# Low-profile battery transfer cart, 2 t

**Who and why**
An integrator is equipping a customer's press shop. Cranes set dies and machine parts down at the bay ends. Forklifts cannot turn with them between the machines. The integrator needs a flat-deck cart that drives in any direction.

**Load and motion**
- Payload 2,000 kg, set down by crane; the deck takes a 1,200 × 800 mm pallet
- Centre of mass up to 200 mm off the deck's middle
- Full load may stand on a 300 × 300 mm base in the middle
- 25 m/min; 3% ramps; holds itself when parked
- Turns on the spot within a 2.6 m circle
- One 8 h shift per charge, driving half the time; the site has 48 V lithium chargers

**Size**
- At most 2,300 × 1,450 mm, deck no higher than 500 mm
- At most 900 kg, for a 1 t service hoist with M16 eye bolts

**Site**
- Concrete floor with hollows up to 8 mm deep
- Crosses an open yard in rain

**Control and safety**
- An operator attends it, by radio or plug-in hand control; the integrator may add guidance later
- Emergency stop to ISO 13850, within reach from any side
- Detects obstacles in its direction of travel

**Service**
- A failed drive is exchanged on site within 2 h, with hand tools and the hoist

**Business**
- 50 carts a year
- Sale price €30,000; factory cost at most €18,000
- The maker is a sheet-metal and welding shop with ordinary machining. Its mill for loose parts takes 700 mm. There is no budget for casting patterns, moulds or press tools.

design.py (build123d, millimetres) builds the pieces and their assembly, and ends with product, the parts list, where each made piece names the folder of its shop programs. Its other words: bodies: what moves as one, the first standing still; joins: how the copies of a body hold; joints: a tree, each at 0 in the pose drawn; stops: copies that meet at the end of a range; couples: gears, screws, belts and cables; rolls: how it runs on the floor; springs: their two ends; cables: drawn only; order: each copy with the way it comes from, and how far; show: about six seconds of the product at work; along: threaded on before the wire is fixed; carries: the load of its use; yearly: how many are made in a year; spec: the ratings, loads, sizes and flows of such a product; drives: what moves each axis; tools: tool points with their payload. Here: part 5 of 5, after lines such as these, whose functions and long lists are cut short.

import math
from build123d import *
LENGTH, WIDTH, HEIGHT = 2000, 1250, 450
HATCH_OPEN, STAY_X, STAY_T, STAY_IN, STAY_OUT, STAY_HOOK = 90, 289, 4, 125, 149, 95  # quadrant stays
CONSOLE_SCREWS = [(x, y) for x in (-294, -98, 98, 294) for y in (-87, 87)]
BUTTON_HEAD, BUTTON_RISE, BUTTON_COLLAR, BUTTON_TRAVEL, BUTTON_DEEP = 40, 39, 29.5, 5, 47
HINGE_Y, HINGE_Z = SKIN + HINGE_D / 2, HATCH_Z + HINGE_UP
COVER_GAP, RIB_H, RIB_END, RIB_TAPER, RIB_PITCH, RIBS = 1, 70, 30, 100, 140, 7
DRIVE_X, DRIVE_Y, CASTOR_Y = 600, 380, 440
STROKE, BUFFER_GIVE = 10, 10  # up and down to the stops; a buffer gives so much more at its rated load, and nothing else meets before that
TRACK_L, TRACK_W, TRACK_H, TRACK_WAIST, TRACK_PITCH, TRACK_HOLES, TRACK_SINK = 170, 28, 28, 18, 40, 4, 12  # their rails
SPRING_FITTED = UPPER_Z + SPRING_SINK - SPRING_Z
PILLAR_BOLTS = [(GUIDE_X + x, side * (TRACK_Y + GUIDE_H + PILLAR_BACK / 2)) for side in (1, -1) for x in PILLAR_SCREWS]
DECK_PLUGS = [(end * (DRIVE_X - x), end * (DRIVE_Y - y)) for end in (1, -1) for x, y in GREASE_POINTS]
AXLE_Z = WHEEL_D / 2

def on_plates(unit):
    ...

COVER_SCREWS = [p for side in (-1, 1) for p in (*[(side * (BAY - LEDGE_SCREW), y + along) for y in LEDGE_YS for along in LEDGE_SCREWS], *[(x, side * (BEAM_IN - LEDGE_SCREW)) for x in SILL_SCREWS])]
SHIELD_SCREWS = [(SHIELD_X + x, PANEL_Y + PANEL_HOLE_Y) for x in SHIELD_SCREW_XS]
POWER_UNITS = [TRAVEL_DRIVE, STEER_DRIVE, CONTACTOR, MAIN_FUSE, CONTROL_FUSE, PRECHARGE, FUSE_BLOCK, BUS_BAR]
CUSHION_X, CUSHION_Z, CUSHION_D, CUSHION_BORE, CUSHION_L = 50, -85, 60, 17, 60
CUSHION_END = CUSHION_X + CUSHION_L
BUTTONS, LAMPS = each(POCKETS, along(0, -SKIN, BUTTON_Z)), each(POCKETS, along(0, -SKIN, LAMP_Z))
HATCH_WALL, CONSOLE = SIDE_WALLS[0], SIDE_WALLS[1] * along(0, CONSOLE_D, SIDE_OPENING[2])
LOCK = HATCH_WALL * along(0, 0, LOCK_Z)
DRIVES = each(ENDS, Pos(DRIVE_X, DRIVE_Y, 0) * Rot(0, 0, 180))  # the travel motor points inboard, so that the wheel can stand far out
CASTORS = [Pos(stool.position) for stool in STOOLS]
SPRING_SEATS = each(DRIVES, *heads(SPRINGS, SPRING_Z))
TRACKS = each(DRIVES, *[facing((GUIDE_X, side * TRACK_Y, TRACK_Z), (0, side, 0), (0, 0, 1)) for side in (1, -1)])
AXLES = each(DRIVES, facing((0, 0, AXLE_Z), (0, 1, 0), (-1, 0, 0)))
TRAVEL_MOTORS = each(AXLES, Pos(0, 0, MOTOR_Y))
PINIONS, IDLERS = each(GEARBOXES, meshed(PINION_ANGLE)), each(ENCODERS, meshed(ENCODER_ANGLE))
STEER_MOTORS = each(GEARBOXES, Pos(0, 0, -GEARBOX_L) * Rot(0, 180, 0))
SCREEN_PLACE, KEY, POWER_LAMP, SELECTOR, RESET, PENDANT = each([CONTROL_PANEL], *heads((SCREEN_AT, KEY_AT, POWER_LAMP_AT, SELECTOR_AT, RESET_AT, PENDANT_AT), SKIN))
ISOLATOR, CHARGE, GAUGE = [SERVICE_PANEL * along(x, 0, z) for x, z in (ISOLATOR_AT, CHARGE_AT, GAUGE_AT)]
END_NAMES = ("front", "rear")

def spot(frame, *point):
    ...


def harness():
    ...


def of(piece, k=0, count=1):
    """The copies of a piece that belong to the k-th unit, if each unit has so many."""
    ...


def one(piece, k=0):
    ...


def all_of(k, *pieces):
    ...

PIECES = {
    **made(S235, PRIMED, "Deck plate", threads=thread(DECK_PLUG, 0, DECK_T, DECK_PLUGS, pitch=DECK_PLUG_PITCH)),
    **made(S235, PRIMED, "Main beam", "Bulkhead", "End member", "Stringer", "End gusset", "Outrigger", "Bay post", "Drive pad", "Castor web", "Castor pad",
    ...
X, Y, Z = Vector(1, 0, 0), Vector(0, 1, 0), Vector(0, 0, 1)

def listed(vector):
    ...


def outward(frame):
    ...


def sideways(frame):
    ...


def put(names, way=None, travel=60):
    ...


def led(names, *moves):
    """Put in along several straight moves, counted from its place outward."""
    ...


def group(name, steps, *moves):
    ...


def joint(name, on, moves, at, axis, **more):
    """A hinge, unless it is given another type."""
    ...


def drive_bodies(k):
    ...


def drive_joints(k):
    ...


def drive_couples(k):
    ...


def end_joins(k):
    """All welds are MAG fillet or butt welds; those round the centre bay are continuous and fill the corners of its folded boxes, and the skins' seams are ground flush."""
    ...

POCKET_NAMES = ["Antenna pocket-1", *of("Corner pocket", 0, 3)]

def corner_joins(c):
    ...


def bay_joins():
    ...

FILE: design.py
def body_steps():
    """The frame is welded up on the upturned deck plate, then the skins go round it."""
    near = [put("Side skin-1"), put("Hatch-1", -Y), *[put(all_of(n, "Hinge pin half", "Hinge socket half"), Y) for n in (0, 1)],
            *group("gutter", [put("Hatch striker-1"), put("Hatch coaming-1", -Y)], 60 * Y), put(of("Hatch stay", 0, 2), Y)]
    steps = [put("Deck plate-1"), put(of("Lifting boss", 0, 4), -Z), put(of("Main beam", 0, 2), -Z, 150), put(of("Bulkhead", 0, 2), -Z, 150), put(of("End member", 0, 2), -Z, 150),
             put(of("Stringer", 0, 4), -Z, 400), put(of("End gusset", 0, 8), -Z, 400), put(of("Outrigger", 0, 8), -Z, 400), put(of("Drive pad", 0, 2), -Z, 400),
             put(of("Castor web", 0, 4), -Z, 400), put(of("Castor pad", 0, 2), -Z, 250), put(of("Cover sill", 0, 2), -Z, 400), *[put(of("Cover ledge", 0, 4)[n::2], -Z, 400) for n in (0, 1)],
             put(of("Bay post", 0, 4), -Z, 300), *group("floor", [put("Floor pan-1"), put("Battery tray-1", Z)], -100 * Z),
             *group("near side", near, -200 * Y), *group("far side", [put("Side skin-2"), put("Panel recess-1", -Y)], 100 * Y)]
    for k, s in enumerate((1, -1)):
        steps += group(f"{END_NAMES[k]} wall", [put(one("End skin", k)), put(one("Sensor recess", k), -s * X)], 120 * s * X)
    for c in range(4):
        way = outward(BUTTONS[c])
        steps += [put(one("Lower corner", c), way, 150), put(POCKET_NAMES[c], way, 200), put(one("Corner rim", c), Z, 20)]
    return steps

def fitting_steps():
    steps = [put(of("Antenna", 0, 2), Z, 250), led(of("Antenna nut", 0, 2), -30 * Z, -40 * outward(BUTTONS[0]), -220 * Z),
             put("Hatch gasket-1", -Y),
             put(["Lock barrel-1", "Lock knob-1"], -Y), led("Lock nut-1", 35 * Y, -40 * Z, 170 * Y, 250 * Z), led("Lock cam-1", 5 * Y, -60 * Z, 170 * Y, 250 * Z)]
    for c in range(4):
        way = outward(BUTTONS[c])
        lid = [put(one("Stop box lid", c)), put(one("Stop box gland", c), -Z), put(one("Stop box gasket", c), Z)]
        steps += [led(one("Stop box seal", c), -5 * way, -350 * Z), put(one("Stop box", c), -Z, 350),
                  put(all_of(c, "Stop button body", "Stop button head"), way, 200), led(one("Stop button nut", c), -20 * way, -350 * Z), led(one("Stop button contacts", c), -5 * way, -350 * Z),
                  *group(f"stop box lid {c + 1}", lid, -350 * Z), put(of("Stop box screw", c, 4), -Z, 350),
                  put(all_of(c, "Lamp base", "Lamp lens", "Lamp LED ring"), way, 200), led(one("Lamp nut", c), -40 * way, -300 * Z)]
    for k, s in enumerate((1, -1)):
        steps += [put(all_of(k, "Sensor case", "Sensor base", ("Sensor transducer", 4)), s * X, 100), led(of("Sensor screw", k, 2), -30 * s * X, -250 * Z),
                  *[led(one(piece, k), 60 * s * X, 130 * Y, 250 * Z) for piece in ("Hatch stop", "Hatch stop screw")],
                  *[led(one(piece, k), 40 * s * X, -400 * Z) for piece in ("Module socket gasket", "Module socket")], led(of("Module socket screw", k, 4), 40 * s * X, -400 * Z),
                  led(of("End member grommet", k, 2), 22 * s * X, -400 * Z),
                  led(of("Beam grommet", k, 2), -60 * s * Y, 100 * Z), led(of("Gusset grommet", k, 2), 30 * s * Y, -400 * Z),
                  led(one("Cable duct", k), -60 * s * X, 250 * Z), led(of("Duct screw", k, 2), -100 * s * X, 220 * Z)]
    return steps


def drive_steps(k):
    """The loom is laid in with the guard and the clamp, and plugged into the motors last."""
    end, out = END_NAMES[k], (1 - 2 * k) * X
    y = outward(AXLES[k])
    mine = lambda *pieces: all_of(k, *pieces)
    carriage = [put(mine("Carriage plate")), put(mine("Guide mast"), sideways(DRIVES[k]))]
    for n in (2 * k, 2 * k + 1):  # a block slides from its arbor onto the rail once that is screwed down
        side = outward(TRACKS[n])
        carriage += [put(one("Guide rail", n), side, 120), put(of("Guide rail screw", n, TRACK_HOLES), side, 120), put(one("Guide block", n), Z, 180), put(one("Guide nipple", n), Z),
                     put(one("Guide post", n), side), put(of("Guide block screw", n, 4), side)]
    carriage.append(put(mine(("Spring", 4)), Z))
    droop = [step for n in (2 * k, 2 * k + 1) for step in group(f"droop stop {n + 1}", [put(one("Droop screw", n)), put(one("Droop washer", n), Z, 110)], -130 * Z)]
    keyed_motor = lambda kind, place, move: group(f"{end} {kind.lower()} motor", [put(mine(f"{kind} motor stator", f"{kind} motor rotor")), put(mine(f"{kind} motor key"), sideways(place), 20)], move)
    gearbox = [put(mine("Steering gearbox case", "Steering gearbox output", "Steering gearbox input")), put(mine("Pinion key"), sideways(PINIONS[k])),
               put(mine("Steering pinion"), Z), put(mine("Pinion washer"), Z), put(mine("Pinion screw"), Z),
               *keyed_motor("Steering", STEER_MOTORS[k], -60 * Z), put(mine(("Steering motor screw", 4)), -Z, 130)]
    encoder = [put(mine("Encoder case", "Encoder shaft")), put(mine("Encoder flange"), Z), put(mine(("Encoder screw", 3)), Z), put(mine("Encoder gear"), Z),
               put(mine("Encoder set screw"), sideways(IDLERS[k]))]
    ring = [put(mine("Ring gear")), put(mine("Slewing nipple"), Z), put(mine("Steering dog"), -Z), put(mine(("Dog screw", 2)), -Z)]
    table = [put(mine("Turntable")), put(mine("Wheel carrier"), -Z), put(mine(("Carrier brace", 2)), y, 100), put(mine(("Steering stop", 2)), Z), put(mine("Seat ring"), Z),
             put(mine(("Limit switch", 2)), Z), put(mine(("Limit switch nut", 2)), -Z, 250), put(mine(("Gear hood", 2)), Z), put(mine(("Hood screw", 4)), Z)]
    wheel = [put(mine("Wheel hub")), put(mine("Tyre band", "Tyre"), -y, 130), put(mine("Hub seal"), y),
             put(all_of(2 * k, "Hub bearing inner ring", "Hub bearing outer ring"), -y, 110), put(mine("Outer spacer"), -y, 110), put(mine("Inner spacer"), -y, 110),
             put(all_of(2 * k + 1, "Hub bearing inner ring", "Hub bearing outer ring"), -y), put(mine("Spindle"), y, 130), put(mine("Spindle circlip"), -y)]
    module = [put(mine("Upper plate")), put(mine(("Module dowel", 2)), Z), put(mine(("Buffer", 2)), -Z, 120), *group(f"{end} sprung carriage", carriage, -140 * Z), *droop,
              put(mine(("Guide post screw", len(PILLAR_BOLTS))), Z), *group(f"{end} ring gear", ring, -140 * Z),
              put(mine("Slewing outer ring", "Slewing inner ring"), -Z, 100), put(mine(("Outer ring screw", 12)), -Z, 120),
              *group(f"{end} steering unit", table, -120 * Z), put(mine(("Inner ring screw", 10)), -Z, 280), put(mine("Cable guard"), -Z, 280), put(mine(("Guard screw", 4)), -Z, 280),
              put(mine("Cable clamp"), -Z, 280), put(mine(("Cable clamp screw", 2)), -Z, 280),
              *group(f"{end} wheel on its spindle", wheel, -280 * y), put(mine(("Spindle screw", 8)), y, 150),
              put(mine("Travel reducer case", "Travel reducer output", "Travel reducer input"), y, 280),
              *group(f"{end} hub cover", [put(mine("Drive cover")), put(mine("Cover O-ring"), y)], -160 * y), put(mine(("Hub screw", 8)), -y, 160),
              put(mine("Spline cap"), -y, 160), put(mine(("Spline cap screw", 8)), -y, 160),
              *keyed_motor("Travel", TRAVEL_MOTORS[k], 160 * y), put(mine(("Travel motor screw", 4)), y, 220),
              *group(f"{end} steering gearmotor", gearbox, -320 * Z), put(mine(("Gearbox screw", 4)), -Z, 280),
              *group(f"{end} angle sensor", encoder, -320 * Z), put(mine(("Encoder flange screw", 3)), -Z, 280)]
    return [*group(f"{end} drive module", module, -450 * Z), put(mine(("Module bolt", 6)), -Z, 450),
            led(mine("Module plug"), 20 * out, -420 * Z), led(mine(("Module plug screw", 2)), 60 * out, -420 * Z),
            put(mine("Castor plate", "Castor fork", "Castor rocker", "Castor cushion", "Castor wheel", "Castor tread"), -Z, 300), put(mine(("Castor bolt", 4)), -Z, 300)]


def bay_steps():
    control = [put("Control panel-1"), put(["Touch screen case-1", "Touch screen glass-1"], Y), put(of("Screen screw", 0, 4), Y)]
    for piece, knob in (("Key switch", "key"), ("Selector", "handle"), ("Reset button", "cap")):
        control += [put([f"{piece} body-1", f"{piece} {knob}-1"], Y), put(f"{piece} nut-1", -Y, 100), put(f"{piece} contacts-1", -Y, 100)]
    for piece in ("Power lamp", "Pendant socket"):
        control += [put(f"{piece}-1", Y, 100), put(f"{piece} nut-1", -Y, 100)]
    service = [put("Service panel-1"), put(["Isolator-1", "Isolator knob-1"], -Y, 100), put(["Charging socket-1", "Charge gauge-1"], -Y, 100),
               put(["Isolator nut-1", "Charging socket nut-1", "Charge gauge nut-1"], Y, 100)]
    backplate = [put("Backplate-1"), put("DIN rail-1", Z), put(of("Rail screw", 0, 3), Z), put(of("Board standoff", 0, 6), Z), put("Interface board-1", Z), put(of("Board screw", 0, 6), Z),
                 put("Radio receiver-1", Z), put(of("Receiver screw", 0, 2), Z, 100),
                 *[put(name, Z, 150) for name in ("Rail end bracket-1", "Fuse terminals-1", "Converter-1", "Safety relay-1", "Vehicle controller-1", "Rail end bracket-2")]]
    heat = [put("Heat plate-1"), put(all_of(0, ("Travel servo drive", 2), ("Steering servo drive", 2), "Main contactor", "Main fuse", "Control fuse", "Precharge unit", "Drive fuse block", "Minus bar"), Z),
            put(of("Power unit screw", 0, sum(len(on_plates(unit)) for unit in POWER_UNITS)), Z, 120)]
    cover = [put("Access cover-1"), put(of("Cover rib", 0, RIBS), -Z), put(of("Cover boss", 0, 2), -Z)]
    return [put("Panel gasket-1", Y), *group("operator's panel", control, 120 * Y), put(of("Control panel screw", 0, len(CONSOLE_SCREWS)), Y),
            *group("isolator panel", service, 140 * Y + 40 * X, 420 * Z), put(of("Panel screw", 0, 2), Z, 420),
            led("Power shield-1", 140 * Y, -40 * X, 420 * Z), put(of("Shield screw", 0, len(SHIELD_SCREWS)), Z, 420),
            put(of("Backplate standoff", 0, 4), Z, 420), *group("controls", backplate, 420 * Z), put(of("Backplate screw", 0, 4), Z, 420),
            *group("power stage", heat, 420 * Z), put(of("Heat plate screw", 0, 4), Z, 420),
            put(of("Battery pad", 0, 6)[2:], Z, 420), put("Battery-1", Z, 420), *[step for k in (0, 1) for step in group(f"strap {k + 1}", [put(one("Battery strap", k)), put(one("Battery pad", k), -Z, 260)], 420 * Z)],
            put(of("Strap screw", 0, 4), Z, 420),
            put("Cover gasket-1", Z), *group("cover", cover, 100 * Z), put(of("Cover screw", 0, len(COVER_SCREWS)), Z),
            put(of("Deck plug", 0, len(DECK_PLUGS)), Z), put(of("Deck sheet", 0, 2), Z)]


PAYLOAD, TRAVEL_SPEED = 2000, 25  # kg; m a minute
BOTH = (0, 1)
SPIN, CASTOR_SPIN = -round(math.degrees(math.atan2(DRIVE_X, DRIVE_Y))), round(math.degrees(math.atan2(DRIVE_X, CASTOR_Y)))  # the wheels' angles for turning on the spot
PUSHED = {**{f"stop button {c + 1}": (one("Stop button head", c), BUTTONS[c]) for c in range(4)}, "reset button": ("Reset button cap-1", RESET)}
TURNED = {"key switch": ("Key switch key-1", KEY, "Key switch body-1"), "selector": ("Selector handle-1", SELECTOR, "Selector body-1"), "isolator": ("Isolator knob-1", ISOLATOR, "Isolator-1")}

product = {
    "name": "Low-profile omnidirectional transfer cart (AGV), 2 t",
    "yearly": 50,
    "pieces": PIECES,
    "bodies": {"frame": ["Deck plate-1"], **drive_bodies(0), **drive_bodies(1), **{name: [copy] for name, (copy, *_) in {**PUSHED, **TURNED}.items()},
               "hatch": all_of(0, "Hatch", "Hatch gasket", ("Hatch stay", 2), ("Hinge socket half", 2), "Lock barrel", "Lock nut"), "lock": all_of(0, "Lock knob", "Lock cam")},
    "joins": [*end_joins(0), *end_joins(1), *[j for c in range(4) for j in corner_joins(c)], *bay_joins()],
    "joints": [*drive_joints(0), *drive_joints(1),
               joint("hatch", "frame", "hatch", spot(HATCH_WALL, 0, HINGE_Y, HINGE_Z), X, range=[0, HATCH_OPEN], after={"lock": 90}, holds_by="hand"),
               joint("lock", "hatch", "lock", LOCK.position, outward(LOCK), range=[0, 90], holds_by=["Lock knob-1", "Lock barrel-1"]),
               *[joint(name, "frame", name, place.position, -outward(place), type="slide", range=[0, BUTTON_TRAVEL]) for name, (_, place) in PUSHED.items()],
               *[joint(name, "frame", name, place.position, -outward(place), range=[0, 90], holds_by=[knob, body]) for name, (knob, place, body) in TURNED.items()]],
    # Steering is the controller's within its range; a limit switch trips 1 degree beyond it, and stays tripped until a stop screw meets the dog at 6 degrees.
    "stops": [*[{"joint": f"{END_NAMES[k]} suspension", "at": at, "between": [one("Carriage plate", k), one(stop, 2 * k)]} for k in BOTH for at, stop in ((-STROKE, "Droop washer"), (STROKE, "Buffer"))],
              {"joint": "hatch", "at": HATCH_OPEN, "between": ["Hatch stay-1", "Hatch stop-1"]}],
    "couples": [*drive_couples(0), *drive_couples(1)],
    # The guides are upright, so the steering axes stay plumb. They take the tyre's force as a moment, 0.36 kN m at rated pull and 1.0 at peak, of 3.4 that a pair bears;
    #   rolling, they drag about 0.1 kN at rated pull, against 2.5 kN of spring and weight that press the wheel down.
    # Empty, the castors stand on their preload and the springs (4 x 25 N/mm, 1600 N a unit) put 65% of the weight on the driven wheels.
    # Under 2 t the body sinks 12 mm on the castors' cushions, the last 2 mm into the buffers, and the driven wheels carry 53%.
    "springs": [*[{"copy": one("Spring", n), "from": [f"{END_NAMES[n // 4]} carriage", listed(seat.position)], "to": ["frame", listed(spot(seat, 0, 0, SPRING_FITTED))]} for n, seat in enumerate(SPRING_SEATS)],
                *[{"copy": one("Castor cushion", k), "from": [f"{END_NAMES[k]} castor fork", listed(spot(CASTORS[k], CUSHION_END, 0, CUSHION_Z))],
                   "to": [f"{END_NAMES[k]} castor rocker", listed(spot(CASTORS[k], CUSHION_X, 0, CUSHION_Z))]} for k in BOTH]],
    "rolls": {"along": [1, 0, 0], "wheels": [*[[f"{END_NAMES[k]} wheel", one("Tyre", k)] for k in BOTH], *[[f"{END_NAMES[k]} castor wheel", one("Castor tread", k)] for k in BOTH]]},
    "drives": [drive for k in BOTH for drive in (
        {"joint": f"{END_NAMES[k]} wheel", "by": all_of(k, "Travel motor stator", "Travel motor rotor"), "rated": 143, "peak": 400, "speed": round(math.degrees(TRAVEL_SPEED * 1000 / 60 / AXLE_Z)), "brake": True},
        {"joint": f"{END_NAMES[k]} steering", "by": all_of(k, "Steering motor stator", "Steering motor rotor"), "rated": 210, "peak": 420, "speed": 45, "brake": False})],
    "tools": [{"on": "Deck sheet-1", "at": [0, 0, HEIGHT], "payload_kg": PAYLOAD}],
    "carries": [{"on": of("Deck sheet", 0, 2), "newtons": round(9.81 * PAYLOAD)}],
    # 51.2 V, 45 A rated and 115 A peak at 25 m/min: battery > main fuse > isolator > contactor > fuse block > four servo drives > minus bar > battery.
    #   The main leads are 25 mm2 behind 125 A, the travel drives' 10 mm2 behind 60 A, the steering drives' 4 mm2 behind 30 A.
    #   The precharge unit charges the drives through 22 ohm, and closes the contactor only at 90% of the battery's voltage.
    #   Charging socket and gauge hang on the battery's own ports; the socket's pilot pins bar travel.
    # 51.2 V, 5 A: contactor's inlet > control fuse > fuse terminals > key switch > converter > minus bar, in 2.5 mm2.
    # 24 V, 10 A: converter > interface board > controller, and through its cables safety relay, screen, receiver, pendant, power lamp, selector, encoders and sensors.
    #   The drives' logic (4 x 4 W) is fed with 24 V in their safe-torque-off cable, and does not load the bus.
    # Travel motors (38 A, 105 A peak; 3 x 6 mm2) and their encoders: travel servo drives. Steering motors (11 A, 22 A peak; 3 x 1.5 mm2) and theirs: steering servo drives.
    #   Each phase has a pole of the module's plug for more than its drive can give: 120 A against 110, and 40 A against 33. The drives hold a peak for 3 s at most.
    # Brakes (24 V, 0.7 A each) and lamps (24 V, 0.13 A each): outputs of the interface board. Absolute encoders, limit switches, obstacle sensors: inputs of the controller.
    # CANopen: controller > rear steering drive > rear travel drive > front travel drive > front steering drive; a second line to the battery.
    # Stop: the four buttons lie in series on two channels through the board, then through the selector, which puts either the receiver's stop relay
    #   or the pendant's stop button into both channels, and into the safety relay. Its four contacts feed safe torque off A and B of all four drives, the brakes,
    #   and the precharge unit with the contactor's coil. The reset button closes it again, but only while the contactor's mirror contact shows that it has opened.
    # A drive unit's cables are torsion cables for 360 degrees a metre. They are clamped on the turntable and end in one plug on the bulkhead;
    #   nothing holds the 450 mm from the mouth of the bore to that plug, so full lock twists them 270 degrees a metre.
    # The corners' leads are pulled through the beams bare, and screwed into the board's plugs afterwards.
    "cables": harness(),
    "order": [*body_steps(), *fitting_steps(), *drive_steps(0), *drive_steps(1), *bay_steps()],
    "show": [{"light": True, "seconds": 0.5},
             {"move": {"roll": 600}, "seconds": 2},
             {"move": {"front steering": 90, "rear steering": 90, "front castor swivel": 90, "rear castor swivel": 90}, "seconds": 1.5},
             {"move": {"front steering": SPIN, "rear steering": SPIN, "front castor swivel": CASTOR_SPIN, "rear castor swivel": CASTOR_SPIN - 180}, "seconds": 1.5},
             {"move": {"front steering": 0, "rear steering": 0, "front castor swivel": 0, "rear castor swivel": 0}, "seconds": 1},
             {"move": {"roll": 0}, "seconds": 1.5},
             {"move": {"lock": 90}, "seconds": 0.4},
             {"move": {"hatch": HATCH_OPEN}, "seconds": 0.8}],
    "spec": {"size": [LENGTH, WIDTH, HEIGHT], "grams": 700000, "volts": 51.2, "run_hours": 8, "mates": [["Lifting boss-1", "M16"]]},
}
